Hello,

We are a small steel fabrication shop that builds handling equipment to order, one machine for one customer at a time. Steel service centres keep asking us for a self-propelled battery cart with a cradle that carries a single steel coil between bays, over bare concrete. We expect to build about 40 a year.

The payload is 15 t. Coils are 1.8 to 2.2 m across and 0.6 to 0.8 m wide, and a crane sets them down with their axis along the travel. The floors are level overall, but any one corner of the cart may stand 20 mm higher or lower than the other three. Keep 40 mm clear under the cart for door tracks.

The cart itself may be up to 2.2 m long and 1.7 m wide; the coil may overhang its sides. The deck may be no higher than 600 mm, and the cart has to turn round inside a 4.2 m circle. Empty, it must weigh less than 2.5 t, because customers lift it off the lorry with a small hoist and M20 swivel hoist rings.

Loaded, it should do at least 12 m/min and run for 4 hours on the level between charges. Customers have 48 V chargers that deliver up to 80 A. Nobody will top up cells, and the battery must come out without a pit and without lifting the cart.

The operator walks alongside with a radio handset or a wired pendant. The cart must stop by itself for a person or obstacle in its path, whichever way it is going. From full speed with a full load it must stand within 100 mm of a stop signal, also when the power fails. The halls are dusty and sometimes damp, so the control gear needs IP54.

We have no press tools, and two fitters put each cart together.

Regards

## Design

**Coil and floor**

1. **Load cases.** The coil weighs 15 t and the cart about 2.25 t, so 17.25 t rolls. At 2.5% rolling resistance and 0.1 m/s² the push is 4.2 + 1.7 = 5.9 kN. Turning a loaded cart from rest is harder, because the treads scrub. I estimate 16.4 kNm of yaw at a friction of 0.7, still to be tested. That sizes the drive.

2. **Cradle angle: 28°.** Two welded wedge blocks face each other.
   - The coils touch the pads 423 mm (1.8 m coil) to 516 mm (2.2 m coil) from the middle.
   - At 40° the large coil would touch at 707, only 43 from the deck's edge, with no room for a block behind it.
   - At 20° a sideways push of 0.36 g would roll a coil out; 28° holds to 0.53 g.
   - The polyurethane pads are 600 long, the narrowest coil's width. Steel sleeves take the screws' clamping force, and the heads lie 5 below the surface.

**Standing on an uneven floor**

3. **Two fixed drive wheels, steered by their speed difference.** One steered drive wheel would carry about 10.8 t; two carry 5.4 t each at worst, standing level (15 × 900/1420/2 = 4.75 t of coil, the rest cart). The cart turns about the middle of its drive axle, and its far corner sweeps √(750² + 1670²) = 1831 mm. The cradle stands 150 toward this axle, which puts 56 to 63% of the coil on the driven wheels.

4. **A levelling beam at the other end.** With four rigid supports and one caster in a hollow, one drive wheel would take about 7.5 t and the other 1.8 t. Instead, both casters hang on a beam that rocks 2° each way on a 70 mm pin. Over their 850 spacing this gives 850 × tan 2° = 30 mm. Welded blocks stop the beam. Rubber buffers catch the frame if a coil lands on one pad first.

5. **Three narrow wheels in each caster.** Two wheels in the same fork could be about 145 wide and would scrub more than three of 95. Running straight, each carries 12.7 kN: 15 × 520/1180/6 = 1.10 t of coil plus 0.2 t of cart. With the forks swung I estimate 15 kN.

**Torque to turn on the spot**

6. **Motor and ratio.** Each wheel has a 2.5 kW, 1500 rpm brushless motor and a 125:1 bevel-planetary reducer.
   - Speed: 1500/125 = 12 rpm on a 370 wheel, 13.9 m/min.
   - Rated torque: 16 × 125 × 0.88 = 1760 Nm, called 1750. Straight running needs 5.9 kN × 0.185/2 = 546 Nm.
   - Peak 3000 Nm gives 3000/0.185 × 1.15 = 18.6 kNm of yaw. An 80:1 reducer would be faster but leave 11.9 kNm, too little.
   - The reducer is rated 2800 Nm, 5000 peak.

7. **Wheel shaft.** The reducer hangs on the shaft by its hollow output, so there is no coupling to align. A 290 torque arm takes 3000/0.29 = 10.3 kN through a rubber bush into a lug on the frame.
   - The shaft is 42CrMo4, 80 in the wheel. Bending is 53 kN × 253/4 = 3.35 kNm, or 67 MPa before the keyway.
   - Two keys drive the 60 stub; one alone would be pressed at 272 MPa. Two share unevenly and count as 1.5, which gives 181.
   - Of the two spherical roller bearings, the inner locates the shaft and the outer floats 1 mm each way.

8. **Brakes.** A spring-applied 20 Nm brake on each motor closes when power is lost: 2 × 20 × 125/0.185 = 27.0 kN, or 1.6 m/s². That is 0.16 g; a 0.6 m wide, 2.2 m coil tips at 0.3/0.97 = 0.31 g. A handle on the rear band releases both brakes so that a dead cart can be moved.

**A shallow frame**

9. **Two box beams under a 12 mm deck.** The deck is their top flange, which keeps it at 560. With the coil as a point load, bending is 46.6 kN × 0.46 m = 21 kNm per beam where a gas notch cuts the webs. I estimate about 70 MPa there, in S235. Three of the five cross members lie under the cradle. The pivot plates, levelling beam and forks are S355.

**Getting the battery out**

10. **Drawer, not deck hatch.** A hatch would cut the plate that stiffens the frame, between blocks only 760 apart. The 24 sealed gel cells (48 V, 240 Ah) stand in a tray in a drawer that runs out 1450 to the right. The last cell then lies about 65 beyond the deck, and a sling lifts the tray straight up. Each slide carries about 2.8 kN of its 4 kN.

11. **Energy.** Loaded on the level the cart draws about 1.5 kW. At 80% discharge, 11.5 × 0.8/1.5 = 6.1 h.

**Stopping and wiring**

12. **Two stop circuits.** Emergency stops drop the contactor and set the brakes, and latch. The scanner facing the way of travel disables the drives and sets the brakes, and clears itself.

13. **Leads.** Power leads leave the cabinet's top through glands and cross the frame in grommets. The signal leads to the front end and to the forward side stops run in steel conduits. Only the door's loom and the aerial lead cross to the hinged door, which carries no power lead.

**Making 40 a year without press tools**

- Frame, cradle, beam and forks: laser- or plasma-cut plate, some folded, welded together with sawn bar, angle and tube. Pivot and axle bores are finished after welding. The stop blocks of the levelling beam are then milled to leave 5.0 to 5.5 over the level beam; a gap of 4.7 would bring the 21 mm for a corner down to 20.
- Wheel cores: sand-cast steel. Bearing and swivel housings: sand-cast ductile iron. Both need draft, and stock where machined.
- Treads: polyurethane poured round the core.
- Shafts, pin and kingpins: turned 42CrMo4; drive shaft and pin also ground.
- Skirts, covers, cabinet and door: laser-cut sheet, powder coated.
- Bought: motors, brakes, reducers, bearings, slides, cells, switchgear.

**Order of assembly**

1. Weld the frame upside down on its deck; turn it over for the cradle; machine and paint.
2. Bolt in the cabinet, then its wired mounting plate through the window.
3. Build casters and beam; hang the beam on its pin with picked shims.
4. Fit rails, slides and drawer; tighten the rails last, with the drawer as gauge.
5. Bolt in each drive as one unit.
6. Connect leads through the rear hatches and close them.
7. Fit battery, door, skirts and pads.

To service the battery: unload the cart, take off the right skirt, unplug, wind down the service jack, remove two bolts and draw.

**Check against the brief**

- Payload 15 t: shown only for the wheel shafts and, by estimate, the beams. Kingpins, levelling pin, forks and welds, and what braking adds, have to be worked out before the load test.
- Coils 1.8 to 2.2 m: met, at least 56 mm inside the pads' edges. Coils 0.8 m wide overhang the pads by 100 at each end.
- Loading by crane: missed for a coil landed off centre, which could tip the cart past its stops. A screw prop on each side, outside the pads and between drawer and drive wheel, must be wound down for loading, to 5 above the floor because the treads settle about 3 under a coil. Its load, its screw and the frame above it have to be worked out.
- Corner 20 mm out: met, 30 mm while both forks trail the same way. If both swing inward at once on a reversal, the wheels stand 610 apart. Stop blocks set for 1.5° would leave 16 mm there; set for 2°, they give 610 × tan 2° = 21 mm.
- Clearance 40 mm: met, about 60 under the loaded cart on a level floor and 44 where one wheel stands 20 mm out. On 350 drive wheels, with the frame 20 lower, the drawer would come down to about 28 with a low drive wheel, to about 36 with a high one, and to about 37 with a low caster. Hence the tall forks, the 370 drive wheels, the 35 thick housing pads and the 120 long spindle in the service jack: the drawer keeps 28 + 20 = 48, and the reducer beside a low drive wheel 34 + 10 = 44.
- 2.2 × 1.7 m: met, 2.00 × 1.51 m over the screw heads.
- Deck 600: met, 560.
- Turning circle 4.2 m: the cart sweeps 3.66 m; turning from rest under full load is to be tested. Friction above about 0.79 would stall a turn from rest; there the turn must begin while rolling, until the controllers' limit is raised from 105 toward their 120 A. Keys and torque arm have to be recalculated for that.
- Mass below 2.5 t: the parts add up to about 2.25 t, to be weighed.
- M20 hoist rings: met, four sockets over the beams, threaded 40 deep. If only two carry, at 45°, each ring must be rated for 2.25/2/cos 45° = 1.6 t.
- 12 m/min: met, 13.9.
- 4 hours: met by calculation, 6.1 h; frequent turning shortens it.
- 48 V, 80 A charging: a socket and fuse rated 80 A would have no margin at a full 80 A, so fuse, socket and leads are rated 80/0.8 = 100 A. Their heating and the cells' charging limit are to be tested; the charger must be set lower if the cells need it.
- No topping up: met. Battery out without pit or lift: met, but it needs free floor on the right.
- Stop within 100 mm: about 29 mm, taking 0.05 s for the brakes to set; to be tested. The other 71 mm leave 0.3 s for scanner, radio and relays to respond, which their data must confirm.
- Stopping for obstacles: a scanner at each end; to be tested. Missed for whatever lies low: the scanners look out about 290 above the floor, over a person lying down. They must look out below 200, and their place in the skirts has to be worked out. Missed also while the cart turns on the spot: nothing watches the sides, so the operator has to. Each side needs a scanner too, which stops the turn and reaches past the corners and an overhanging coil. Its place, its field and its inputs on the safety relay have to be worked out. The model that follows has neither these side scanners, nor the lower place for the end scanners, nor the props for loading; all three must be made before its release.
- Radio or pendant: met on the cart, with a receiver, a pendant socket and a selector; handset and pendant are supplied separately.
- IP54: cabinet gasketed and filtered; to be tested. The isolator and charging socket sit outside it, behind a panel without a gasket, so their own sealing is to be confirmed, like that of the buttons in the side bands.
- No press tools: met, nothing is stamped, and folded plate can be bought in. Two fitters: to be tested on the first cart; 40 a year leaves one pair at most 52/40 = 1.3 weeks for each.

Weak spots still open: the pads lie outside the three-point stance, so coils must be lowered centred, and the props are needed as well. The rigid forks share load evenly between their wheels only on flat floor. A caster 20 mm out tilts its fork, and the outer wheels then differ by 202 × 20/850 = 4.8 mm. With treads that settle 3, one takes about 12.7 × 5.4/3 = 23 kN; braking adds about 6. Treads, bearings and axles must be sized for both, or the forks given rocking axles and these parts sized for braking alone. Reducer and caster ratings need the suppliers' confirmation.

design.py (build123d, millimetres) builds the pieces and their assembly, and ends with product, the parts list, where each made piece names the folder of its shop programs. Its other words: bodies: what moves as one, the first standing still; joins: how the copies of a body hold; joints: a tree, each at 0 in the pose drawn; stops: copies that meet at the end of a range; couples: gears, screws, belts and cables; rolls: how it runs on the floor; cables: drawn only; order: each copy with the way it comes from, and how far; show: about six seconds of the product at work; along: threaded on before the wire is fixed; bends: pressed aside as the other moves; carries: the load of its use; yearly: how many are made in a year; spec: the ratings, loads, sizes and flows of such a product; drives: what moves each axis; tools: tool points with their payload; unit: two parts of one bought reducer or screw. Part 1 of 5:

FILE: design.py
"""Trackless battery transfer cart with a coil cradle, 15 t. X is across, Y along the travel, Z up."""

from math import cos, radians, sin, tan

from build123d import *


# Deck and body
DECK_W, DECK_L, DECK_Z, DECK_CORNER = 1500, 2000, 560, 8
PLATE = 12
SIDE_OVERHANG, END_OVERHANG = 60, 50
LEDGE_Z, SKIRT_Z, SKIRT_T = 392, 85, 3
SKIRT_SCREW_EDGE = 14
UNDER_Z = DECK_Z - PLATE
BAND_X, BAND_Y = DECK_W / 2 - SIDE_OVERHANG, DECK_L / 2 - END_OVERHANG
BAND_H = UNDER_Z - LEDGE_Z
BODY_X = DECK_W / 2 - SKIRT_T
INSIDE_Y = BAND_Y - PLATE
SKIRT_SCREWS = [(x * (DECK_W / 2 - SKIRT_SCREW_EDGE), z) for z in (SKIRT_Z + SKIRT_SCREW_EDGE, LEDGE_Z - SKIRT_SCREW_EDGE) for x in (-1, 0, 1)]

# Cradle
CRADLE_X, CRADLE_Y = 380, 150
CRADLE_W, CRADLE_L, CRADLE_H = 355, 600, 210
SLOPE, SLOPE_RUN = 28, 205
LID_RADIUS = 20
CRADLE_RIB_Y = 100  # two ribs in each block
VENT_D, VENT_DROP = 12, 30  # each block breathes to the open air through its back
PAD_T, PAD_SCREW_EDGE, PAD_SCREW_PITCH, PAD_SINK, PAD_SINK_D = 40, 35, 140, 20, 25
SLEEVE_D, SLEEVE_HEAD_D, SLEEVE_HEAD, SLEEVE_BORE, PAD_HOLE = 18, 24, 3, 13, 18.5
PAD_W = round(SLOPE_RUN / cos(radians(SLOPE)))
NOSE_H = CRADLE_H - SLOPE_RUN * tan(radians(SLOPE))
PAD_SCREWS = [(PAD_SCREW_EDGE, (k - 1.5) * PAD_SCREW_PITCH) for k in range(4)]

# Scanner and lamp
THIN, THIN_RADIUS = 2, 2
HOOD_W, HOOD_H, HOOD_D, HOOD_Z = 76, 114, 30, 281
HOOD_SCREWS = [(-20, 39), (20, 39)]
SCANNER_W, SCANNER_D, SCANNER_BASE_H, SCANNER_WINDOW_H, SCANNER_DROP = 50, 42, 38, 44, 51
SCANNER_SCREWS, SCANNER_TAP = [(-17, -32), (17, -32)], 13  # from behind
SCANNER_LEAD, SCANNER_LEAD_D = (0, -32), 14
REAR_SCANNER_X = -580  # a second scanner guards the other way of travel
LAMP_X, LAMP_SILL_Z, LAMP_WINDOW = 190, 228, (92, 62)
BRACKET_W, BRACKET_TAB, BRACKET_SHELF = 68, 26, 85
BRACKET_SCREW_X, BRACKET_SCREW_DROP = 22, 13
LAMP_D, LAMP_BASE_H, LAMP_LENS_H, LAMP_SETBACK = 66, 16, 44, 45
LAMP_STUDS, LAMP_STUD_L = [(-22, 0), (22, 0)], 9

# Frame under the deck
BEAM_X = 540
BEAM_Z = LEDGE_Z - PLATE
BEAM_RIB_W = BAND_X - BEAM_X - 2 * PLATE
COPE = 15
GAS_NOTCH, GAS_NOTCH_YS = (80, 40), (-280, -180, -10, 250)  # right under the deck, they air the three bays above the battery through both beams
CROSS_T, CROSS_RADIUS, CROSS_FLANGE = 8, 10, 60
CROSS_H, CROSS_Z = UNDER_Z - BEAM_Z, (UNDER_Z + BEAM_Z) / 2
CROSS_MEMBERS = [(-110, -1), (150, -1), (410, -1), (560, 1), (780, -1)]  # back of the web, and the way the flanges point
HALL_X, MOTOR_X, BATTERY_LEAD_X = 80, 168, 300
GROMMET_HOLE, GROMMET_BORE = 40, 32
GROMMET_XS = [s * x for x in (HALL_X, MOTOR_X, BATTERY_LEAD_X) for s in (-1, 1)]
CONDUIT_D, CONDUIT_WALL, CONDUIT_HOLE, CONDUIT_X, CONDUIT_Z, CONDUIT_FROM, CONDUIT_TO = 25, 1.5, 26, 510, 498, -780, 800
SIDE_CONDUIT_Z, SIDE_CONDUIT_FROM = 430, -340
WINDOW_Z, WINDOW_H, WINDOW_W, SIDE_WINDOW_X, SIDE_WINDOW_W = 235, 220, 790, 578, 250
POST, POST_WALL, POST_SCREW_EDGE = 50, 6, 25
POST_H = BEAM_Z - SKIRT_Z
HOIST_X, HOIST_Y = (BEAM_X + BAND_X) / 2, 680  # over the box beams; swivel hoist rings take the place of the flush plugs
HOIST_THREAD, HOIST_D, HOIST_COLLAR_D, HOIST_COLLAR, HOIST_PLAY = 20, 40, 60, 28, 0.4
VENT_SLOT, VENT_PITCH, VENT_COUNT, VENT_Z = (130, 10), 25, 17, 285
CLIP_SCREWS, CLIP_RISE, CLIP_BORE, CLIP_T = [(430, 375), (475, 375)], 25, 13, 4  # on the near and the far end frame
BAND_UNIT_Z, SIDE_STOP_YS, START_Y = 475, (-450, 865), -375  # two stop buttons and a start button in each side band, out of the cart's path
HATCH_X, HATCH_Z, HATCH = 250, 470, (360, 110)  # two openings in the rear band, either side of the brake release, lead to the glands and the power terminals
HATCH_COVER, HATCH_SCREWS = (400, 140), (380, 90)
PANEL_UNITS = {"Charging socket": 0, "Isolator": 90}  # along the cover that lies farther from their glands, as the operator faces it

# Drive
TRACK, AXLE_Y = 1150, 670
WHEEL_D, WHEEL_W, WHEEL_TREAD, CROWN = 370, 180, 30, 1.5
WHEEL_BORE, WHEEL_HUB_D, WHEEL_RIM, WHEEL_WEB = 80, 136, 22, 26
WHEEL_KEY = (22, 14, 140, 9, 5.4)  # DIN 6885: width, height, length, depth in the shaft, depth in the hub
STUB_KEY = (18, 11, 110, 7, 4.4)  # DIN 6885, two in the reducer's hollow shaft
AXLE_Z = WHEEL_D / 2
CENTRE_HEIGHT = 160
DRIVE_PAD_W, HOUSING_PAD_L = 60, 300
DRIVE_PAD_T = BEAM_Z - AXLE_Z - CENTRE_HEIGHT
JOURNAL, JOURNAL_PITCH, COLLAR_D, SEAL_LAND_D, STUB_D = 70, 2, 90, 62, 60
ROLLER_D, ROLLER_W = 125, 31  # spherical roller bearing 22214
NUT_D, NUT_W, NUT_SLOT = 92, 12, (3.5, 8)  # lock nut KM14
TAB_RING_D, TAB_D, TAB_T, TAB_W, TAB_AT = 85, 98, 1.5, 7.8, 31.5  # tab washer MB14, DIN 5406
TAB_SLOT, TAB_SLOT_AT = (9, 5, 28, 3.7), 8  # sized like a keyway; its middle lies so far from the thread's end
NUT_THREAD_L = TAB_T + NUT_W + 1
BIG_SEAL_D, SEAL_W, COVER_SEAL_D = 110, 10, 85
HOUSING_AT, HOUSING_W, HOUSING_D, HOUSING_WEB, HOUSING_WEB_W = 96, 55, 176, 35, 160
HOUSING_LIP, HOUSING_LIP_D, HOUSING_SHOULDER = 4, 94, 15
FOOT_L, FOOT_T, FOOT_STOCK, FOOT_BOLT_Y, DOWEL_Y, DOWEL_D, DOWEL_L = 290, 32, 5, 118, 60, 12, 30
FOOT_SEAT, FOOT_SEAT_FROM, FOOT_SEAT_R, HOUSING_FILLET = 30, 99, 10, 5
FIXTURE_HOLES, FIXTURE_BOSS_D = [(104, -57), (104, 57)], 22  # screws hold the casting here while it is bored
COVER_D, COVER_T, COVER_BOLT_CIRCLE, COVER_ROOM_D, COVER_ROOM = 170, 8, 148, 112, 8
COVER_BOSS_D, BLIND_COVER_H, SEAL_COVER_H = 124, 14, 20
FLOAT, LOCATING_PLAY = 1, 0.1  # the outer bearing floats both ways; the inner one locates the shaft
HOUSING_MIDDLE, ROLLER_AT = HOUSING_AT + HOUSING_W / 2, HOUSING_AT + HOUSING_SHOULDER
NUT_AT = ROLLER_AT + ROLLER_W
THREAD_END = NUT_AT + NUT_THREAD_L
STUB_AT, STUB_L = 172, 120
RATIO = 125  # a bevel stage and two planetary stages, in the common frame size for 3000 Nm; the unit hangs on the wheel's shaft
RING_GEAR, FIRST_STAGE, BEVEL_BOX, REDUCER_WALL = (245, 85), (185, 55), (160, 140), 14  # diameter and length
OUTPUT_FLANGE, OUTPUT_SPIGOT, OUTPUT_HUB, OUTPUT_BOLT_CIRCLE = (222, 20), (150, 15), (90, 31), 195
OUTPUT_FACE = BEVEL_BOX[1] / 2 + FIRST_STAGE[1] + RING_GEAR[1] + OUTPUT_FLANGE[1]  # from the motor's axis
OUTPUT_END, HUB_SCREW_EDGE = OUTPUT_FACE + OUTPUT_SPIGOT[1] + OUTPUT_HUB[1], 12
REDUCER_X = TRACK / 2 - STUB_AT - OUTPUT_END
REDUCER_FLANGE_Y, BEVEL_WHEEL_R, INPUT_D = 190, 55, 55
ARM_L, ARM_ANGLE, ARM_T, ARM_EYE_D, ARM_FLANK = 290, 25, 20, 80, 75  # the torque arm takes 10.3 kN at the peak torque
ARM_BUSH, ARM_SLEEVE_D = (20.2, 50, 40), 32  # bore, outside, length
LUG_T, LUG_W, LUG_EDGE = 20, 45, 35
MOTOR_SQUARE, MOTOR_FLANGE, MOTOR_SPIGOT, MOTOR_BOLT_CIRCLE = 180, 16, 114.3, 200  # 180 frame servo flange
MOTOR_D, MOTOR_L, MOTOR_SHAFT, MOTOR_SHAFT_L, MOTOR_TAIL, ROTOR_D, ROTOR_L = 160, 200, 35, 65, 20, 88, 130
TERMINAL_AT, TERMINAL_TOP, HALL_OFFSET = 45, 122, 36
PLUGS = {"Motor plug": (32, 44, 48), "Signal plug": (12, 15, 40)}  # thread, diameter, length
SOCKET_L, BRAKE_SOCKET_AT, BRAKE_SOCKET_ANGLE = 12, 25, 30
BRAKE_D, BRAKE_L, BRAKE_BOLT_CIRCLE, BRAKE_DISC_D, BRAKE_DISC_T, BRAKE_PLATE = 150, 50, 132, 115, 10, 6
RELEASE_R, RELEASE_AT, RELEASE_FERRULE = 160, 38, 8  # the brake's release lever, pulled by a Bowden cable

# Levelling beam
WHEELBASE, CASTER_X, PIVOT_Z, ROCK = 1300, 425, 442, 2
CASTER_Y = AXLE_Y - WHEELBASE
PIN_D, PIN_PLAY, PIN_OUT, PIN_SLOT, PIN_SLOT_R = 70, 0.06, 18, 10, 0.5  # H8/f7
BUSH_D, BUSH_L, BUSH_GRIP, BUSH_FLANGE, END_PLAY, BOSS_D = 85, 70, 0.09, 5, 0.5, 106
BUSH_BORE = PIN_D + 0.2  # pressing closes it by 0.08
ROCKER_W, ROCKER_L, ROCKER_FLOOR_Z, ROCKER_FLOOR_T = 200, 1050, 355, 20
ROCKER_SIDE_T, ROCKER_GAP, ROCKER_TOP_Z, ROCKER_TOP_L, ROCKER_END_Z, ROCKER_TOP_SINK = 15, 160, 518, 660, 425, 10
PIVOT_T, PIVOT_BELLY, PIVOT_BELLY_X = 20, 20, (120, 250)
THRUST_D, THRUST_T, PIVOT_SHIM_T = 90, 3.5, 2  # DIN 988: each flange runs on a hard ring; the shims behind it are picked from 0 to 4 to suit the welded gap
PIVOT_GAP = ROCKER_W + 2 * (BUSH_FLANGE + THRUST_T + PIVOT_SHIM_T) + END_PLAY
KEEPER, KEEPER_SCREWS, KEEPER_PLAY = (120, 40, 8), [(-40, 48), (40, 48)], 0.2
STOP_T, STOP_W = 25, 50
STOP_X = (UNDER_Z - STOP_T - PIVOT_Z - (ROCKER_TOP_Z - PIVOT_Z) / cos(radians(ROCK))) / tan(radians(ROCK))
BUFFER_X, BUFFER_D, BUFFER_H = 265, 100, 40  # they catch the frame when a coil lands on one pad first
BEAM_RIB_YS = [CASTER_Y + s * (PIVOT_GAP + PIVOT_T) / 2 for s in (-1, 1)] + [y + way * CROSS_T / 2 for y, way in CROSS_MEMBERS]

# Casters
CASTER_D, CASTER_W, CASTER_TREAD, CASTER_CROWN, TRAIL = 250, 95, 25, 0.5, 120
CASTER_WHEELS = 3  # in each fork: 15 kN a wheel with the forks swung; three narrow wheels scrub less than two wide ones
CASTER_HUB_D, CASTER_RIM, CASTER_WEB, CASTER_WAIST = 122, 14, 20, 80
CASTER_BEARING = (50, 90, 21.75, 20, 17)  # tapered roller bearing 30210: bore, outside, width, cone, cup
SWIVEL_BEARING = (70, 110, 31, 31, 25.5)  # tapered roller bearing 33014
SPACER_D, SPACER_L = 60, 20
SHIM_D, SHIM_T = 62, 1  # DIN 988: one beside each middle spacer, picked up to 1.8 to give the end play, and two picked to suit the welded fork
CONE_GAP, CASTER_END_PLAY = SPACER_L + SHIM_T, 0.05
CUP_AT = (CONE_GAP - CASTER_END_PLAY) / 2 - (CASTER_BEARING[2] - CASTER_BEARING[3])
WHEEL_PITCH = CONE_GAP + 2 * (CASTER_BEARING[3] + SPACER_L)
CHEEK_X, CHEEK_T, CHEEK_R, CHEEK_SLOPE = CASTER_WHEELS * WHEEL_PITCH / 2 + SHIM_T, 20, 52, 35
AXLE_D, AXLE_PITCH, AXLE_PLAY, AXLE_HEAD_D, AXLE_HEAD, AXLE_FLATS, AXLE_NUT_D, AXLE_NUT_W = 50, 1.5, 0.03, 68, 10, 55, 70, 11
FORK_Z, FORK_T, FORK_FROM, FORK_TO, FORK_LAND = 280, 30, -80, TRAIL + 55, 10  # swivelled, the short side uncovers each bolt of the housing
FORK_RIB_T, FORK_RIB_H, FORK_RIB_Y = 15, 60, -55
AXLE_STOP, AXLE_STOP_SCREWS = (64, 28, 8), [(-17, 42), (17, 42)]
KINGPIN_FLANGE_D, KINGPIN_FLANGE_T, KINGPIN_COLLAR, SWIVEL_SPREAD = 130, 18, 34, 110
KINGPIN_PRESS = 0.09  # in the fork plate, H7/t6
FORK_SEAT_D, FORK_SEAT = KINGPIN_FLANGE_D + 2, 1
FORK_FIXTURE_HOLES = [(-110, 0), (110, 0), (0, 140)]  # screws hold the plate here while it is bored
SWIVEL_H, SWIVEL_D, SWIVEL_WAIST, SWIVEL_FLANGE_D, SWIVEL_FLANGE_T = 142, 140, 100, 244, 25
SWIVEL_Z, KINGPIN_Z = ROCKER_FLOOR_Z - SWIVEL_FLANGE_T, FORK_Z + FORK_T - FORK_SEAT
SWIVEL_BOLTS, SWIVEL_CAP_T, SWIVEL_CAP_SPIGOT, SWIVEL_CAP_CIRCLE = (150, 130), 6, 2, 125
CONE_Z = KINGPIN_Z + KINGPIN_COLLAR

# Battery: 24 sealed gel traction cells of the BS series, in a tray that stands in a drawer; this draws right out, to the right
CELL, CELL_PITCH, CELL_COLUMNS, CELL_ROWS = (158, 157, 260), 159, 8, 3
CELL_POST_Y, CELL_POST_D, CELL_POST_H = 40, 26, 12
LINK_T, LINK_D, SHROUD_D, SHROUD_H, POST_BOLT_D, POST_BOLT_H, POST_BOLT_L = 3, 12, 34, 10, 24, 11, 18
BATTERY_Y, DRAWER_Z = -75, 70
TRAY_T, TRAY_RADIUS, TRAY_H, TRAY_TAIL, TRAY_PLAY, DRAIN_D = 4, 4, 270, 60, 3, 12
TRAY_ROOM_L, TRAY_W = CELL_COLUMNS * CELL_PITCH, CELL_ROWS * CELL_PITCH + 2 * TRAY_T
TRAY_L = TRAY_ROOM_L + 2 * TRAY_TAIL
EYE, EYE_HOLE, EYE_X, EYE_DROP = (44, 56, 8), 25, 668, 35  # four lifting eyes for the hooks of a battery sling
HANDLE_D, HANDLE_AT = 20, (682, 190)
DRAWER_T, DRAWER_RADIUS, DRAWER_H, DRAWER_STOP = 6, 8, 212, (12, 300, 8)
DRAWER_L, DRAWER_W, TRAY_Z = TRAY_L + 40, TRAY_W + 2 * (TRAY_PLAY + DRAWER_T), DRAWER_Z + DRAWER_T
DRAWER_WINDOWS, FLOOR_WINDOW, WALL_WINDOW, WALL_WINDOW_Z, WINDOW_CORNER = (420, 0, 3, 1), (340, 360), (340, 90), 95, 20  # three in a row, to save weight and air the cells
SLIDE_L, SLIDE_STROKE, SLIDE_H, SLIDE_W, SLIDE_TOP = 1410, 1450, 120, 28, 350  # drawn out, the last cell lies 65 beyond the deck's edge
SLIDE_BAR, SLIDE_SINK, SLIDE_SINK_D, SLIDE_PLAY = (21, 43), 11, 15, 0.1
SLIDE_SCREW_XS = [160 * k for k in range(-4, 5)]
FIXED_BAR_Z, MOVING_BAR_Z = SLIDE_TOP - SLIDE_BAR[1] / 2, SLIDE_TOP - SLIDE_H + SLIDE_BAR[1] / 2
RAIL_L, RAIL_H, RAIL_W, RAIL_FLANGE_L = 1380, 75, 75, 1260
RAIL_BOLTS, RAIL_SLOT = [(s * x, 46) for s in (-1, 1) for x in (570, 610)], (19, 13)  # the slots take up the scatter of the welded frame
MOUTH_PLATE, MOUTH_X, POST_GAP = (100, 80, 20), 690, 5
JACK_BLOCK, JACK_Y = (44, 100, 25), -72  # wound down before the battery is drawn out, a jack on the post keeps the cart from leaning on its buffer
JACK_FOOT, JACK_THREAD, JACK_L, JACK_HEX = (50, 30), 20, 120, (13, 15)
TRAY_LOCK, LOCK_SLOT = (665, 170), (18, 13)
FUSE_BOX, FUSE_EAR, FUSE_SLEEVE, FUSE_PITCH, FUSE_LEAD_AT, FUSE_Z = (100, 50, 44), 14, 12, 56, 26, 285
CONNECTOR, CONNECTOR_NOSE, CONNECTOR_AT = (55, 53, 25), 27, (662, 354)  # SB175: the body of each half, and the middle of the pair
CONNECTOR_POLES, CONNECTOR_SCREWS = 28.6, [(0, 26), (0, 54.6)]  # both fixing holes lie in the insulating web between the poles
LEAD_CLAMP, LEAD_CLAMP_AT, LEAD_PITCH = (30, 56, 24), (565, 487), 28
RAIL_SPAN = DRAWER_W + 2 * SLIDE_W
POST_SPAN = RAIL_SPAN + 2 * POST_GAP
POST_TOP = TRAY_Z + TRAY_T + CELL[2] + CELL_POST_H
POSTS = [(-INSIDE_Y, 1), (BATTERY_Y - POST_SPAN / 2, -1), (BATTERY_Y + POST_SPAN / 2, 1), (INSIDE_Y, -1)]  # heel, and the way the outer leg points
SIDE_SCREWS = [(y + way * POST / 2, z) for y, way in POSTS for z in (SKIRT_Z + POST_SCREW_EDGE, BEAM_Z - POST_SCREW_EDGE)]

# Cabinet at the far end, as the operator faces it, seam welded and sealed to IP54
CABINET_W, CABINET_H, CABINET_D, CABINET_RIM = 820, 260, 134, (892, 290, 4)
GASKET_W, GASKET_T, SEAL_GAP, GASKET_STOP_D = 9, 6, 4, 16  # rings at the screws stop the squeeze at a third
CABINET_BOLTS = [(x, z) for x in (-431, 431) for z in (-100, 100)]
OUTLET_AT, OUTLET_HOLE, OUTLET_GRILLE, OUTLET_SCREWS = 66, 86, 112, (100, 100)  # the fans' air leaves by a filter in each end wall
DOOR_W, DOOR_H, DOOR_LIP, DOOR_GAP, DOOR_SCREWS = 850, 250, 30, 2, [(-414, -85), (-414, 85)]
HINGE_D, HINGE_L, HINGE_PIN, HINGE_RISE, HINGES = 12, 60, 7, 4, [(DOOR_W / 2 + 7, y) for y in (-55, 55)]
FAN, FAN_HOLE, FAN_GRILLE, FAN_DEPTH, FAN_SCREWS, FANS = 120, 125, 150, 38, (136, 136), [(MOTOR_X, 0), (-MOTOR_X, 0)]
DOOR_CLIP = (330, -65)
RELIEF = 2
CHASSIS, CHASSIS_SCREWS, CHASSIS_STANDOFF = (784, 214, 5), [(x, y) for x in (-380, -97, 97, 380) for y in (-98, 98)], 10  # it passes through the window
BOARD, BOARD_AT, BOARD_STANDOFF = (160, 84, 1.6), (0, -62), 12
BOARD_SCREWS, BOARD_HOLE = [(x, y) for x in (-75, 0, 75) for y in (-37, 37)], 3.2
BOARD_PLUGS = {"right brake": (-55, 30), "supply": (-20, 30), "commands": (20, 30), "left brake": (55, 30), "lamp": (-55, -30), "stop chain": (-20, -30), "contactor": (55, -30)}
PLUG_H, WIRE_LAYER, WIRE_BEND = 14, 100, 55
LOOM_DEPTH, LOOP_R = 28, 38  # the door's loom lies in a double loop at the hinges
GLANDS = {"M32": (32, 36, 30, 20), "M20": (20, 24, 30, 12), "M12": (12, 15, 22, 6)}  # thread, across flats, height, cable
GLAND_THREAD_L, GLAND_NUT_T, GLAND_PLAY = 9, 5, 0.5
GLAND_SPOTS = {"M32": [(s * MOTOR_X, 78) for s in (1, -1)] + [(-220, 85)],
               "M20": [(-276, 85), (-316, 85), (-356, 85)],
               "M12": [(s * HALL_X, z) for s in (1, -1) for z in (86, 112)] + [(-390, 45), (-390, 75), (340, 85), (390, 105), (-390, 105), (30, 85)]}
DEVICES = {  # width, height, depth, and the places on the mounting plate
    "Motor controller": (120, 170, 50, [(MOTOR_X, -20), (-MOTOR_X, -20)]),
    "Logic controller": (110, 100, 58, [(-35, 45)]),
    "Safety relay": (66, 100, 58, [(57, 45)]),
    "Charge fuse": (36, 110, 34, [(-254, 20)]),
    "Control fuse": (24, 70, 30, [(-306, -68)]),
    "Contactor": (56, 100, 60, [(-306, 20)]),
    "Negative bar": (30, 110, 26, [(-356, 20)]),
    "Converter": (50, 130, 38, [(262, -20)]),
    "Radio receiver": (62, 130, 48, [(324, -20)]),
    "Door socket": (28, 80, 30, [(374, 48)])}
EAR, EAR_T = 14, 4
BUTTON_HOLE, BUTTON_THREAD, PANEL_DEPTH = 22.5, 22, 40  # IEC 60947-5-1 mounting hole
BUTTONS = {"Stop button": (-320, 45), "Key switch": (-35, -45), "Mode selector": (35, -45), "Pendant socket": (-320, -45), "Aerial": (290, 60)}
INSTRUMENT_HOLE, INSTRUMENT_FLANGE, INSTRUMENT_SCREWS = 52.5, 70, (56, 56)
GAUGE_AT, POWER_DEPTH = (0, 50), 80

# Standard threads and heads
PITCH = {3: 0.5, 4: 0.7, 5: 0.8, 6: 1, 8: 1.25, 10: 1.5, 12: 1.75, 16: 2, 20: 2.5}
CLEAR = {3: 3.4, 4: 4.5, 5: 5.5, 6: 6.6, 8: 9, 10: 11, 12: 13.5, 16: 17.5, 20: 22}
LOCK_NUT = {4: (7, 3.2, 5), 5: (8, 4.7, 6.2), 6: (10, 5.2, 7), 10: (16, 8.4, 11.4)}
HEX_HEAD = {8: (13, 5.3), 10: (16, 6.4), 12: (18, 7.5), 20: (30, 12.5)}
CAP_HEAD = {4: (7, 3), 5: (8.5, 4), 6: (10, 5), 8: (13, 6), 10: (16, 8), 12: (18, 10), 16: (24, 14), 20: (30, 17)}
BUTTON_HEAD = {3: (5.7, 1.65, 2), 4: (7.6, 2.2, 2.5), 5: (9.5, 2.75, 3), 6: (10.5, 3.3, 4)}
STANDOFF_D = {3: 4.2, 6: 8.7}
TIGHT, CUP_GRIP = 0.02, 0.06  # seats on shafts, m6, each clamped against a shoulder; seats of the tapered cups, R7
LEAD_IN, SMALL_EDGE, DRAFT = 1, 0.5, 3
RELIEF_W, RELIEF_DEPTH = 4, 1.5
CENTRE_DEPTH = 8  # 60 degree centre holes

SIDES = (-1, 1)
ON_FLOOR = (Align.CENTER, Align.CENTER, Align.MIN)
HANGING = (Align.CENTER, Align.CENTER, Align.MAX)
ON_EDGE = (Align.CENTER, Align.MIN)
FROM_EDGE = (Align.MIN, Align.CENTER)


def grid(width, height):
    return [(x * width / 2, y * height / 2) for x in SIDES for y in SIDES]


def ring(diameter, count, start=0):
    return [(diameter / 2 * cos(radians(start + k * 360 / count)), diameter / 2 * sin(radians(start + k * 360 / count))) for k in range(count)]


def frame_at(origin, z_dir, x_dir):
    return Plane(origin=origin, x_dir=x_dir, z_dir=z_dir).location


def half_section(points):
    """The (radius, z) outline of a round piece, to be revolved about Z."""
    with BuildSketch(Plane.XZ) as section:
        with BuildLine():
            Polyline(*points, close=True)
        make_face()
    return section.sketch


def sheet_section(plane, points, thickness, radius):
    """The section of a bent sheet along its middle line."""
    with BuildSketch(plane) as section:
        with BuildLine():
            FilletPolyline(*points, radius=radius + thickness / 2)
        trace(line_width=thickness)
    return section.sketch


def sleeve_outline(bore, outside, length, edge=SMALL_EDGE):
    r, big = bore / 2, outside / 2
    return [(r + edge, 0), (big - edge, 0), (big, edge), (big, length - edge), (big - edge, length), (r + edge, length), (r, length - edge), (r, edge)]


def centre_holes(*ends):
    """The cones of centre holes in a shaft along Z; each end is its z and the way into the metal."""
    return [revolve(half_section([(0, z), (CENTRE_DEPTH * tan(radians(30)), z), (0, z + way * CENTRE_DEPTH)]), Axis.Z, mode=Mode.PRIVATE) for z, way in ends]


def device_screws(name):
    width, height = DEVICES[name][:2]
    return grid(width - 20, height - EAR) if width > 100 else [(0, s * (height - EAR) / 2) for s in SIDES]


# ---------------------------------------------------------------- frame

HOIST_SPOTS = grid(2 * HOIST_X, 2 * HOIST_Y)


def make_deck():
    with BuildPart() as deck:
        with BuildSketch():
            RectangleRounded(DECK_W, DECK_L, DECK_CORNER)
            with Locations(HOIST_SPOTS):
                Circle((HOIST_D + HOIST_PLAY) / 2, mode=Mode.SUBTRACT)
        extrude(amount=PLATE)
    return deck.part


def make_hoist_socket():
    """The collar bears under the deck, at z = 0; the spigot ends flush with its top."""
    with BuildPart() as socket:
        Cylinder(HOIST_D / 2, PLATE, align=ON_FLOOR)
        Cylinder(HOIST_COLLAR_D / 2, HOIST_COLLAR, align=HANGING)
        ends = socket.edges().filter_by(GeomType.CIRCLE).group_by(Axis.Z)
        chamfer(ends[0] + ends[-1], LEAD_IN)
        Hole(HOIST_THREAD / 2)
    return socket.part


def instrument_screws(spots):
    return [(x + u, y + v) for x, y in spots for u, v in grid(*INSTRUMENT_SCREWS)]


RELEASE_SPOT, HATCH_SPOTS = (0, BAND_UNIT_Z), [(s * HATCH_X, HATCH_Z) for s in SIDES]
END_FRAME_TAPS = {6: SKIRT_SCREWS + CLIP_SCREWS[:1]}
REAR_FRAME_TAPS = {
    4: instrument_screws([RELEASE_SPOT]),
    6: SKIRT_SCREWS + CLIP_SCREWS[1:] + [(x, WINDOW_Z + z) for x, z in DOOR_SCREWS] + [(x + u, z + v) for x, z in HATCH_SPOTS for u, v in grid(*HATCH_SCREWS)],
    8: [(x, WINDOW_Z + z) for x, z in CABINET_BOLTS]}


def end_frame(tapped, far_end=False):
    """The band across one end; below it, the frame that carries the skirt."""
    with BuildPart() as end:
        with BuildSketch():
            with Locations((0, LEDGE_Z)):
                Rectangle(2 * BAND_X, BAND_H, align=ON_EDGE)
            with Locations((0, SKIRT_Z)):
                Rectangle(2 * BODY_X, LEDGE_Z - SKIRT_Z, align=ON_EDGE)
            with Locations((0, WINDOW_Z)):
                RectangleRounded(WINDOW_W, WINDOW_H, PLATE, mode=Mode.SUBTRACT)
            with Locations([(s * SIDE_WINDOW_X, WINDOW_Z) for s in SIDES]):
                RectangleRounded(SIDE_WINDOW_W, WINDOW_H, PLATE, mode=Mode.SUBTRACT)
            if far_end:
                with Locations(RELEASE_SPOT):
                    Circle(INSTRUMENT_HOLE / 2, mode=Mode.SUBTRACT)
                with Locations(HATCH_SPOTS):
                    RectangleRounded(*HATCH, PLATE, mode=Mode.SUBTRACT)
        extrude(amount=PLATE)
        for size, spots in tapped.items():
            with Locations(spots):
                Hole(size / 2)
    return end.part


def make_end_frame():
    return end_frame(END_FRAME_TAPS)


def make_rear_frame():
    return end_frame(REAR_FRAME_TAPS, far_end=True)


PANEL_SPOTS = {name: (x, BAND_UNIT_Z - HATCH_Z) for name, x in PANEL_UNITS.items()}
PANEL_HOLES = instrument_screws(PANEL_SPOTS.values())


def hatch_cover(units=()):
    with BuildPart() as cover:
        with BuildSketch():
            RectangleRounded(*HATCH_COVER, 6)
            for spots, size in ((grid(*HATCH_SCREWS), CLEAR[6]), (units, INSTRUMENT_HOLE), (instrument_screws(units), CLEAR[4])):
                for spot in spots:
                    with Locations(spot):
                        Circle(size / 2, mode=Mode.SUBTRACT)
        extrude(amount=SKIRT_T)
    return cover.part


def make_access_cover():
    return hatch_cover()


def make_power_panel():
    """It comes away with the isolator and the charging socket, whose leads are long enough to be connected outside."""
    return hatch_cover(PANEL_SPOTS.values())


SIDE_STOP_SPOTS = [(y, BAND_UNIT_Z - LEDGE_Z) for y in SIDE_STOP_YS]
SIDE_UNIT_SPOTS = SIDE_STOP_SPOTS + [(START_Y, BAND_UNIT_Z - LEDGE_Z)]
SIDE_BAND_TAPS = instrument_screws(SIDE_UNIT_SPOTS)


def web_outline(spots, hole):
    with BuildSketch() as outline:
        Rectangle(2 * INSIDE_Y, BAND_H, align=ON_EDGE)
        with Locations([(y, BAND_H) for y in GAS_NOTCH_YS]):
            RectangleRounded(GAS_NOTCH[0], 2 * GAS_NOTCH[1], PLATE, mode=Mode.SUBTRACT)
        with Locations(spots):
            Circle(hole / 2, mode=Mode.SUBTRACT)
    return outline.sketch


def make_beam_web():
    """The inner web of a box beam."""
    with BuildPart() as web:
        extrude(web_outline(SIDE_STOP_SPOTS, GROMMET_HOLE), amount=PLATE)
    return web.part


def make_side_band():
    """The outer web of a box beam."""
    with BuildPart() as band:
        extrude(web_outline(SIDE_UNIT_SPOTS, INSTRUMENT_HOLE), amount=PLATE)
        with Locations(SIDE_BAND_TAPS):
            Hole(4 / 2)
    return band.part


FLANGE_TAPS = {
    6: [(CONNECTOR_AT[0] - BEAM_X + x, CONNECTOR_AT[1] + y) for x, y in CONNECTOR_SCREWS] + [(LEAD_CLAMP_AT[0] - BEAM_X, LEAD_CLAMP_AT[1])],
    12: [(x - BEAM_X, BATTERY_Y + s * (RAIL_SPAN / 2 + y)) for s in SIDES for x, y in RAIL_BOLTS if x > 0]}


def make_beam_flange():
    """The floor of a box beam, which runs on outward as the ledge."""
    with BuildPart() as flange:
        with BuildSketch():
            Rectangle(BODY_X - BEAM_X, 2 * INSIDE_Y, align=FROM_EDGE)
        extrude(amount=PLATE)
        for size, spots in FLANGE_TAPS.items():
            with Locations(spots):
                Hole(size / 2)
    return flange.part


def make_beam_rib():
    with BuildPart() as rib:
        with BuildSketch() as outline:
            Rectangle(BEAM_RIB_W, BAND_H, align=ON_EDGE)
            chamfer(outline.vertices(), COPE)
        extrude(amount=PLATE)
    return rib.part


CROSS_HOLES = [((x, 0), GROMMET_HOLE) for x in GROMMET_XS] + [((s * CONDUIT_X, z - CROSS_Z), CONDUIT_HOLE) for s in SIDES for z in (CONDUIT_Z, SIDE_CONDUIT_Z)]


def make_cross_member():
    side, web = (CROSS_H - CROSS_T) / 2, CROSS_T / 2
    with BuildPart() as channel:
        extrude(sheet_section(Plane.YZ, [(-side, CROSS_FLANGE), (-side, web), (side, web), (side, CROSS_FLANGE)], CROSS_T, CROSS_RADIUS), amount=BEAM_X, both=True)
        for spot, size in CROSS_HOLES:
            with Locations(spot):
                Hole(size / 2)
    return channel.part


def make_pivot_plate():
    """One of two cross plates that carry the pin of the levelling beam; the origin is on the pin."""
    top, foot = UNDER_Z - PIVOT_Z, BEAM_Z - PIVOT_Z
    with BuildPart() as plate:
        with BuildSketch():
            with BuildLine():
                Polyline((0, top), (BEAM_X, top), (BEAM_X, foot), (PIVOT_BELLY_X[1], foot), (PIVOT_BELLY_X[0], foot - PIVOT_BELLY), (0, foot - PIVOT_BELLY))
                mirror(about=Plane.YZ)
            make_face()
            with Locations((-CONDUIT_X, CONDUIT_Z - PIVOT_Z)):
                Circle(CONDUIT_HOLE / 2, mode=Mode.SUBTRACT)
        extrude(amount=PIVOT_T)
        with Locations((0, 0, PIVOT_T)):
            CounterSinkHole(PIN_D / 2, PIN_D / 2 + LEAD_IN, counter_sink_angle=90)
        with Locations(KEEPER_SCREWS):
            Hole(10 / 2)
    return plate.part


def make_beam_stop():
    with BuildPart() as stop:
        with BuildSketch():
            Rectangle(STOP_W, ROCKER_W)
        extrude(amount=STOP_T)
    return stop.part


HOUSING_BOLTS, HOUSING_DOWELS = ([(s * reach, 0) for s in SIDES] for reach in (FOOT_BOLT_Y, DOWEL_Y))


def make_housing_pad():
    """All pads of the drive are faced in one plane, z = 0."""
    with BuildPart() as pad:
        Box(HOUSING_PAD_L, DRIVE_PAD_W, DRIVE_PAD_T, align=ON_FLOOR)
        with Locations(HOUSING_BOLTS):
            Hole(20 / 2)
        with Locations(HOUSING_DOWELS):
            Hole(DOWEL_D / 2)
    return pad.part


ARM_EYE = (ARM_L * cos(radians(ARM_ANGLE)), ARM_L * sin(radians(ARM_ANGLE)))
LUG_Y = CROSS_MEMBERS[2][0]
LUG_EYE = (AXLE_Y - ARM_EYE[0] - LUG_Y, AXLE_Z + ARM_EYE[1] - BEAM_Z)


def make_torque_lug():
    """It is welded to the deck and round the heel of a cross member, which is the origin."""
    foot, toe = LUG_EYE[1] - LUG_EDGE, LUG_EYE[0] - LUG_W
    with BuildPart() as lug:
        with BuildSketch() as outline:
            Polygon((toe, foot), (LUG_W, foot), (LUG_W, CROSS_H), (0, CROSS_H), (0, 0), (toe, 0), align=None)
            fillet(outline.vertices().group_by(Axis.Y)[0], LUG_EDGE / 2)
            fillet(outline.vertices().sort_by_distance((0, 0, 0))[0], CROSS_RADIUS + CROSS_T)
        extrude(amount=LUG_T)
        with Locations(LUG_EYE):
            Hole(20 / 2)
    return lug.part


PAD_RIB_L = CROSS_MEMBERS[-1][0] - CROSS_MEMBERS[-2][0] - 2 * CROSS_T


def make_pad_rib():
    """It stands on an inner housing pad, between the webs of the last two cross members."""
    with BuildPart() as rib:
        with BuildSketch() as outline:
            Rectangle(PAD_RIB_L, CROSS_H - 2 * CROSS_T)
            chamfer(outline.vertices(), COPE)
            Rectangle(PAD_RIB_L - 2 * CROSS_FLANGE, CROSS_H)
        extrude(amount=PLATE)
    return rib.part


POST_TAPS = [(POST / 2, 0, s * (POST_H / 2 - POST_SCREW_EDGE)) for s in SIDES]


def make_side_post():
    with BuildPart() as post:
        with BuildSketch():
            Polygon((0, 0), (POST, 0), (POST, POST_WALL), (POST_WALL, POST_WALL), (POST_WALL, POST), (0, POST), align=None)
        extrude(amount=POST_H / 2, both=True)
        with Locations([Location(spot, (90, 0, 0)) for spot in POST_TAPS]):
            Hole(6 / 2)
    return post.part


RAIL_TAPS, RAIL_END_H = [(x, FIXED_BAR_Z - BEAM_Z) for x in SLIDE_SCREW_XS], RAIL_H - (BEAM_Z - SLIDE_TOP)


def make_battery_rail():
    """An angle that is bolted under both beams, at z = 0, and carries a slide on y = 0. The battery's leads, and their plug, pass over its end."""
    middle = CROSS_T / 2
    with BuildPart() as rail:
        extrude(sheet_section(Plane.YZ, [(middle, -RAIL_H), (middle, -middle), (RAIL_W, -middle)], CROSS_T, CROSS_RADIUS), amount=RAIL_FLANGE_L / 2, both=True)
        with Locations((0, middle, -RAIL_H)):
            Box(RAIL_L, CROSS_T, RAIL_END_H, align=ON_FLOOR)
        with BuildSketch():
            with Locations(RAIL_BOLTS):
                SlotOverall(*RAIL_SLOT, rotation=90)
        extrude(amount=-CROSS_T, mode=Mode.SUBTRACT)
        with Locations(Plane.XZ), Locations(RAIL_TAPS):
            Hole(8 / 2)
    return rail.part


MOUTH_TAP = (TRAY_LOCK[0] - MOUTH_X, 0)


def make_mouth_plate():
    """It lies on a post, and carries the bolt that locks the drawer."""
    with BuildPart() as plate:
        with BuildSketch():
            RectangleRounded(*MOUTH_PLATE[:2], 5)
        extrude(amount=MOUTH_PLATE[2])
        with Locations(MOUTH_TAP):
            Hole(12 / 2)
    return plate.part


def make_jack_block():
    """It is welded into the corner of a post, which lies along y = 0."""
    with BuildPart() as block:
        with BuildSketch() as outline:
            Rectangle(*JACK_BLOCK[:2], align=(Align.CENTER, Align.MAX))
            chamfer(outline.vertices(), POST_WALL)
        extrude(amount=JACK_BLOCK[2])
        with Locations((0, JACK_Y)):
            Hole(JACK_THREAD / 2)
    return block.part


def make_service_jack():
    """Wound up, its foot is drawn tight under the block, at z = 0."""
    with BuildPart() as jack:
        Cylinder(JACK_FOOT[0] / 2, JACK_FOOT[1], align=HANGING)
        chamfer(jack.edges().filter_by(GeomType.CIRCLE).sort_by(Axis.Z)[-1], 10)
        Cylinder(JACK_THREAD / 2, JACK_L, align=ON_FLOOR)
        with BuildSketch(Plane.XY.offset(JACK_L)):
            RegularPolygon(JACK_HEX[0] / 2, 6, major_radius=False)
        extrude(amount=JACK_HEX[1])
    return jack.part


def conduit(start):
    with BuildPart() as tube:
        with BuildSketch():
            Circle(CONDUIT_D / 2)
            Circle(CONDUIT_D / 2 - CONDUIT_WALL, mode=Mode.SUBTRACT)
        extrude(amount=CONDUIT_TO - start)
    return tube.part


def make_conduit():
    return conduit(CONDUIT_FROM)


def make_side_conduit():
    return conduit(SIDE_CONDUIT_FROM)


# ---------------------------------------------------------------- cradle

SLOPE_FACE = frame_at((0, 0, NOSE_H), (-sin(radians(SLOPE)), 0, cos(radians(SLOPE))), (cos(radians(SLOPE)), 0, sin(radians(SLOPE))))
CRADLE_INSIDE = CRADLE_L - 2 * PLATE
CRADLE_FRONT_H = NOSE_H - PLATE * cos(radians(SLOPE))


def make_cradle_end():
    with BuildPart() as end:
        with BuildSketch() as outline:
            Polygon((0, 0), (CRADLE_W, 0), (CRADLE_W, CRADLE_H), (SLOPE_RUN, CRADLE_H), (0, NOSE_H), align=None)
            fillet(outline.vertices().group_by(Axis.Y)[-1].sort_by(Axis.X)[0], LID_RADIUS + PLATE)
        extrude(amount=PLATE)
    return end.part


def make_cradle_rib():
    top, knee = CRADLE_H - PLATE, SLOPE_RUN + PLATE * tan(radians(SLOPE / 2))
    with BuildPart() as rib:
        with BuildSketch() as outline:
            Polygon((PLATE, 0), (CRADLE_W - PLATE, 0), (CRADLE_W - PLATE, top), (knee, top), (PLATE, top - (knee - PLATE) * tan(radians(SLOPE))), align=None)
            fillet(outline.vertices().group_by(Axis.Y)[-1].sort_by(Axis.X)[0], LID_RADIUS)
            chamfer(outline.vertices().group_by(Axis.Y)[0], COPE)
        extrude(amount=PLATE)
    return rib.part


def make_cradle_back():
    with BuildPart() as back:
        with BuildSketch():
            Rectangle(CRADLE_INSIDE, CRADLE_H - PLATE, align=ON_EDGE)
            with Locations((0, CRADLE_H - VENT_DROP)):
                Circle(VENT_D / 2, mode=Mode.SUBTRACT)
        extrude(amount=PLATE)
    return back.part


def make_cradle_front():
    with BuildPart() as front:
        with BuildSketch():
            Rectangle(CRADLE_INSIDE, CRADLE_FRONT_H, align=ON_EDGE)
        extrude(amount=PLATE)
    return front.part


def make_cradle_lid():
    """The slope and the flat top, bent from one plate."""
    half = PLATE / 2
    middle = [(half * sin(radians(SLOPE)), NOSE_H - half * cos(radians(SLOPE))), (SLOPE_RUN + half * tan(radians(SLOPE / 2)), CRADLE_H - half), (CRADLE_W, CRADLE_H - half)]
    with BuildPart() as lid:
        extrude(sheet_section(Plane.XZ, middle, PLATE, LID_RADIUS), amount=CRADLE_INSIDE / 2, both=True)
        with Locations(SLOPE_FACE), Locations(PAD_SCREWS):
            Hole(12 / 2)
    return lid.part


def make_cradle_pad():
    with BuildPart() as pad:
        with BuildSketch():
            Rectangle(PAD_W, CRADLE_L, align=FROM_EDGE)
        extrude(amount=PAD_T)
        with Locations((0, 0, PAD_T)), Locations(PAD_SCREWS):
            CounterBoreHole(PAD_HOLE / 2, PAD_SINK_D / 2, PAD_SINK)
    return pad.part


def make_pad_sleeve():
    """The screw clamps this sleeve, not the polyurethane. Its head bears on z = 0."""
    with BuildPart() as sleeve:
        Cylinder(SLEEVE_D / 2, PAD_T - PAD_SINK, align=HANGING)
        Cylinder(SLEEVE_HEAD_D / 2, SLEEVE_HEAD, align=ON_FLOOR)
        Hole(SLEEVE_BORE / 2)
        chamfer(sleeve.edges().filter_by(GeomType.CIRCLE).group_by(Axis.Z)[0].sort_by(SortBy.RADIUS)[-1], SMALL_EDGE)
    return sleeve.part


# ---------------------------------------------------------------- skirts and what they carry

HOOD_HOLES = [(spot, CLEAR[5]) for spot in HOOD_SCREWS] + [(spot, CLEAR[4]) for spot in SCANNER_SCREWS] + [(SCANNER_LEAD, SCANNER_LEAD_D)]
BRACKET_SCREWS = [(LAMP_X + s * BRACKET_SCREW_X, LAMP_SILL_Z - BRACKET_SCREW_DROP) for s in SIDES]


def end_skirt_outline(scanner_x):
    with BuildSketch() as outline:
        with Locations((0, SKIRT_Z)):
            RectangleRounded(DECK_W, LEDGE_Z - SKIRT_Z, 2, align=ON_EDGE)
        with Locations(SKIRT_SCREWS):
            Circle(CLEAR[6] / 2, mode=Mode.SUBTRACT)
        for (x, y), size in HOOD_HOLES:
            with Locations((scanner_x + x, HOOD_Z + y)):
                Circle(size / 2, mode=Mode.SUBTRACT)
    return outline.sketch


def make_front_skirt():
    with BuildPart() as skirt:
        extrude(end_skirt_outline(0), amount=SKIRT_T)
        with BuildSketch():
            with Locations((LAMP_X, LAMP_SILL_Z)):
                RectangleRounded(*LAMP_WINDOW, 5, align=ON_EDGE)
        extrude(amount=SKIRT_T, mode=Mode.SUBTRACT)
        with Locations(BRACKET_SCREWS):
            Hole(CLEAR[5] / 2)
    return skirt.part


def make_rear_skirt():
    with BuildPart() as skirt:
        extrude(end_skirt_outline(-REAR_SCANNER_X), amount=SKIRT_T)
        with BuildSketch():
            with Locations((0, WINDOW_Z)):
                RectangleRounded(DOOR_W + 2 * DOOR_GAP, DOOR_H + 2 * DOOR_GAP, DOOR_GAP)
                with Locations(HINGES):
                    RectangleRounded(2 * HINGE_D, HINGE_L + 4 * DOOR_GAP, DOOR_GAP)
        extrude(amount=SKIRT_T, mode=Mode.SUBTRACT)
    return skirt.part


def make_side_skirt():
    with BuildPart() as skirt:
        with BuildSketch():
            with Locations((0, SKIRT_Z)):
                RectangleRounded(2 * BAND_Y, LEDGE_Z - SKIRT_Z, 2, align=ON_EDGE)
            with Locations(SIDE_SCREWS):
                Circle(CLEAR[6] / 2, mode=Mode.SUBTRACT)
            with Locations((BATTERY_Y, VENT_Z)), GridLocations(VENT_PITCH, 0, VENT_COUNT, 1):
                SlotOverall(*VENT_SLOT, rotation=90, mode=Mode.SUBTRACT)  # airs the battery
        extrude(amount=SKIRT_T)
    return skirt.part


BEND_ZONE = THIN + THIN_RADIUS + RELIEF


def make_scanner_hood():
    """A back plate with two cheeks and a visor."""
    x, top, back = (HOOD_W - THIN) / 2, (HOOD_H - THIN) / 2, THIN / 2
    with BuildPart() as hood:
        extrude(sheet_section(Plane.XZ.offset(HOOD_H / 2), [(-x, HOOD_D), (-x, back), (x, back), (x, HOOD_D)], THIN, THIN_RADIUS), amount=HOOD_H - BEND_ZONE, dir=(0, 1, 0))
        extrude(sheet_section(Plane.YZ, [(0, back), (top, back), (top, HOOD_D)], THIN, THIN_RADIUS), amount=HOOD_W / 2 - BEND_ZONE, both=True)
        for spot, size in HOOD_HOLES:
            with Locations(spot):
                Hole(size / 2)
    return hood.part


BRACKET_LIFT = THIN_RADIUS
LAMP_HOLES = [((x, LAMP_SETBACK + y), CLEAR[4]) for x, y in LAMP_STUDS] + [((0, LAMP_SETBACK), 12)]

def make_lamp_bracket():
    """The tab lies on the skirt; the shelf reaches in through the window. The origin is on the window's sill."""
    shelf = BRACKET_LIFT + THIN / 2
    with BuildPart() as bracket:
        extrude(sheet_section(Plane.YZ, [(-THIN / 2, -BRACKET_TAB), (-THIN / 2, shelf), (BRACKET_SHELF, shelf)], THIN, THIN_RADIUS), amount=BRACKET_W / 2, both=True)
        for spot, size in LAMP_HOLES:
            with Locations(spot):
                Hole(size / 2)
        with Locations(Plane.XZ), Locations([(s * BRACKET_SCREW_X, -BRACKET_SCREW_DROP) for s in SIDES]):
            Hole(CLEAR[5] / 2)
    return bracket.part


def make_scanner_body():
    """Stands on the hood's back plate, in the hood's coordinates."""
    with BuildPart() as body:
        with Locations((0, -SCANNER_DROP, 0)):
            Box(SCANNER_W, SCANNER_BASE_H, SCANNER_D, align=(Align.CENTER, Align.MIN, Align.MIN))
        fillet(body.edges().filter_by(Axis.Y), 4)
        with Locations((-13, 9 - SCANNER_DROP, SCANNER_D)):
            Cylinder(3, 1.5, align=ON_FLOOR)  # signal lamp
        with Locations((2, 11 - SCANNER_DROP, SCANNER_D)):
            Hole(5, 2)  # setting socket
        with Locations(Rot(180, 0, 0)), Locations([(x, -y) for x, y in SCANNER_SCREWS]):
            Hole(4 / 2, SCANNER_TAP)
    return body.part


def make_scanner_window():
    with BuildPart() as window:
        with Locations(Location((0, SCANNER_BASE_H - SCANNER_DROP, SCANNER_D / 2), (-90, 0, 0))):
            Cone(SCANNER_D / 2 - 1.5, SCANNER_D / 2, SCANNER_WINDOW_H, align=ON_FLOOR)
        fillet(window.edges().filter_by(GeomType.CIRCLE).sort_by(Axis.Y)[-1], 3)
    return window.part


def make_lamp_base():
    with BuildPart() as base:
        Cylinder(LAMP_D / 2, LAMP_BASE_H, align=ON_FLOOR)
        chamfer(base.edges().sort_by(Axis.Z)[-1], 2)
        with Locations(LAMP_STUDS):
            Cylinder(4 / 2, LAMP_STUD_L, align=HANGING)
    return base.part


def make_lamp_lens():
    with BuildPart() as lens:
        Cylinder(LAMP_D / 2 - 2, LAMP_LENS_H, align=ON_FLOOR)
        fillet(lens.edges().sort_by(Axis.Z)[-1], 16)
    return lens.part


# ---------------------------------------------------------------- drive wheels

def core_outline(diameter, width, rim, web, hub_d, bore):
    """A cast wheel: hub, web and rim, with the bore's (radius, z) from the middle to one face."""
    r, z, lean = diameter / 2, width / 2, (width - web) / 2 * tan(radians(DRAFT))
    upper = [*bore, (hub_d / 2, z), (hub_d / 2 + lean, web / 2), (r - rim - lean, web / 2), (r - rim, z), (r - LEAD_IN, z), (r, z - LEAD_IN)]
    return upper + [(u, -v) for u, v in reversed(upper)]


def web_corners(part, web):
    return [edge for edge in part.edges().filter_by(GeomType.CIRCLE) if abs(abs(edge.center().Z) - web / 2) < 0.01]


DRIVE_CORE_D, CASTER_CORE_D = WHEEL_D - 2 * WHEEL_TREAD, CASTER_D - 2 * CASTER_TREAD
DRIVE_CORE_FILLET, CASTER_CORE_FILLET = 12, 8


def make_drive_core():
    bore = [(WHEEL_BORE / 2, WHEEL_W / 2 - LEAD_IN), (WHEEL_BORE / 2 + LEAD_IN, WHEEL_W / 2)]
    with BuildPart() as core:
        revolve(half_section(core_outline(DRIVE_CORE_D, WHEEL_W, WHEEL_RIM, WHEEL_WEB, WHEEL_HUB_D, bore)), Axis.Z)
        fillet(web_corners(core, WHEEL_WEB), DRIVE_CORE_FILLET)
        Box(WHEEL_BORE / 2 + WHEEL_KEY[4], WHEEL_KEY[0], WHEEL_W, align=(Align.MIN, Align.CENTER, Align.CENTER), mode=Mode.SUBTRACT)
    return core.part


def tread(diameter, thickness, width, crown):
    """Polyurethane cured on the rim and over its chamfers, with sloping flanks and round shoulders. The crown makes it easier to turn on the spot."""
    r, z = diameter / 2, width / 2
    rim, edge = r - thickness, z - thickness * tan(radians(8))
    with BuildPart() as band:
        with BuildSketch(Plane.XZ) as section:
            with BuildLine():
                Polyline((r - crown, -edge), (rim - LEAD_IN, -z), (rim, LEAD_IN - z), (rim, z - LEAD_IN), (rim - LEAD_IN, z), (r - crown, edge))
                ThreePointArc((r - crown, edge), (r, 0), (r - crown, -edge))
            make_face()
            fillet(section.vertices().group_by(Axis.X)[-1], 4)
        revolve(axis=Axis.Z)
    return band.part


def make_drive_tread():
    return tread(WHEEL_D, WHEEL_TREAD, WHEEL_W, CROWN)


def journal_thread(start, end, tight=TIGHT):
    """The outline from a bearing seat that ends at start, through the relief, to the end of the M70 x 2 thread."""
    r, way = JOURNAL / 2, 1 if end > start else -1
    a, b = start - way * RELIEF_W, start
    return [(r + tight / 2, a), (r - RELIEF_DEPTH, a), (r - RELIEF_DEPTH, b), (r, b), (r, end - way * RELIEF_DEPTH), (r - RELIEF_DEPTH, end)]


HUB_SEAT_END = WHEEL_W / 2 - 2
SHAFT_END = STUB_AT + STUB_L
SHAFT_KEYS = [(WHEEL_BORE / 2, 0, WHEEL_KEY), (STUB_D / 2, -STUB_AT - STUB_L / 2, STUB_KEY)]
SHAFT_SLOTS = [(JOURNAL / 2, s * (THREAD_END - TAB_SLOT_AT), TAB_SLOT) for s in SIDES]


def cut_keyway(radius, z, key):
    with BuildSketch(Plane.YZ.offset(radius - key[3])) as slot:
        with Locations((0, z)):
            SlotOverall(key[2], key[0], rotation=90)
    return slot.sketch


def make_drive_shaft():
    """Z runs outward from the middle of the wheel."""
    seat, hub, stub, land, collar = (JOURNAL + TIGHT) / 2, (WHEEL_BORE + TIGHT) / 2, STUB_D / 2, SEAL_LAND_D / 2, COLLAR_D / 2
    with BuildPart() as shaft:
        revolve(half_section([
            (0, -SHAFT_END), (stub - LEAD_IN, -SHAFT_END), (stub, LEAD_IN - SHAFT_END), (stub, stub - land - STUB_AT), (land, -STUB_AT), (land, -THREAD_END),
            *reversed(journal_thread(-NUT_AT, -THREAD_END)), (seat, -ROLLER_AT), (collar - LEAD_IN, -ROLLER_AT), (collar, LEAD_IN - ROLLER_AT), (collar, -WHEEL_W / 2),
            (hub, -WHEEL_W / 2), (hub, HUB_SEAT_END - LEAD_IN), (hub - LEAD_IN, HUB_SEAT_END), (seat, HUB_SEAT_END),
            *journal_thread(NUT_AT, THREAD_END), (0, THREAD_END)]), Axis.Z)
        for radius, z, key in SHAFT_KEYS + SHAFT_SLOTS:
            extrude(cut_keyway(radius, z, key), amount=key[1], mode=Mode.SUBTRACT)
        extrude(cut_keyway(*SHAFT_KEYS[1]).rotate(Axis.Z, 180), amount=STUB_KEY[1], mode=Mode.SUBTRACT)
        add(centre_holes((-SHAFT_END, 1), (THREAD_END, -1)), mode=Mode.SUBTRACT)
    return shaft.part


WHEEL_SPACER = (JOURNAL + 0.1, COLLAR_D, ROLLER_AT - WHEEL_W / 2)


def make_wheel_spacer():
    """When the wheel is pressed off for a new tread, it pushes the outer bearing ahead by its inner ring."""
    with BuildPart() as spacer:
        revolve(half_section(sleeve_outline(*WHEEL_SPACER, LEAD_IN)), Axis.Z)
    return spacer.part


COVER_SCREWS = ring(COVER_BOLT_CIRCLE, 4, 45)
COVER_TAP_DEPTH, COVER_DRILL_DEPTH, DOWEL_HOLE_DEPTH = 16, 20, DOWEL_L / 2 + 2
NIPPLE_Z = HOUSING_SHOULDER + ROLLER_W / 2
NIPPLE_SPOT_D, NIPPLE_SEAT = 18, HOUSING_D / 2 - 2


def housing_blank(stock=0):
    """The casting, parted in its middle plane: ring, web and foot. Stock stands on the faces that are machined."""
    middle = Plane.XY.offset(HOUSING_W / 2)
    with BuildPart() as blank:
        for height in (-HOUSING_W / 2, HOUSING_W / 2 + stock):
            with BuildSketch(middle):
                Circle(HOUSING_D / 2)
            extrude(amount=height, taper=DRAFT / 2)
        with BuildSketch(middle):
            with Locations((CENTRE_HEIGHT - FOOT_T, 0)):
                RectangleRounded(FOOT_T + FOOT_STOCK, FOOT_L, 4, align=FROM_EDGE)
        extrude(amount=HOUSING_W / 2, both=True, taper=DRAFT / 2)
        with BuildSketch(middle):
            Rectangle(CENTRE_HEIGHT - FOOT_T / 2, HOUSING_WEB_W, align=FROM_EDGE)
        extrude(amount=HOUSING_WEB / 2, both=True, taper=DRAFT / 2)
        fillet(blank.edges(Select.NEW), HOUSING_FILLET)
        with Locations(FIXTURE_HOLES):
            Cone(FIXTURE_BOSS_D / 2 - 1, FIXTURE_BOSS_D / 2, HOUSING_W / 2, align=ON_FLOOR)
        fillet(blank.edges(Select.NEW), HOUSING_FILLET / 2)
    return blank.part
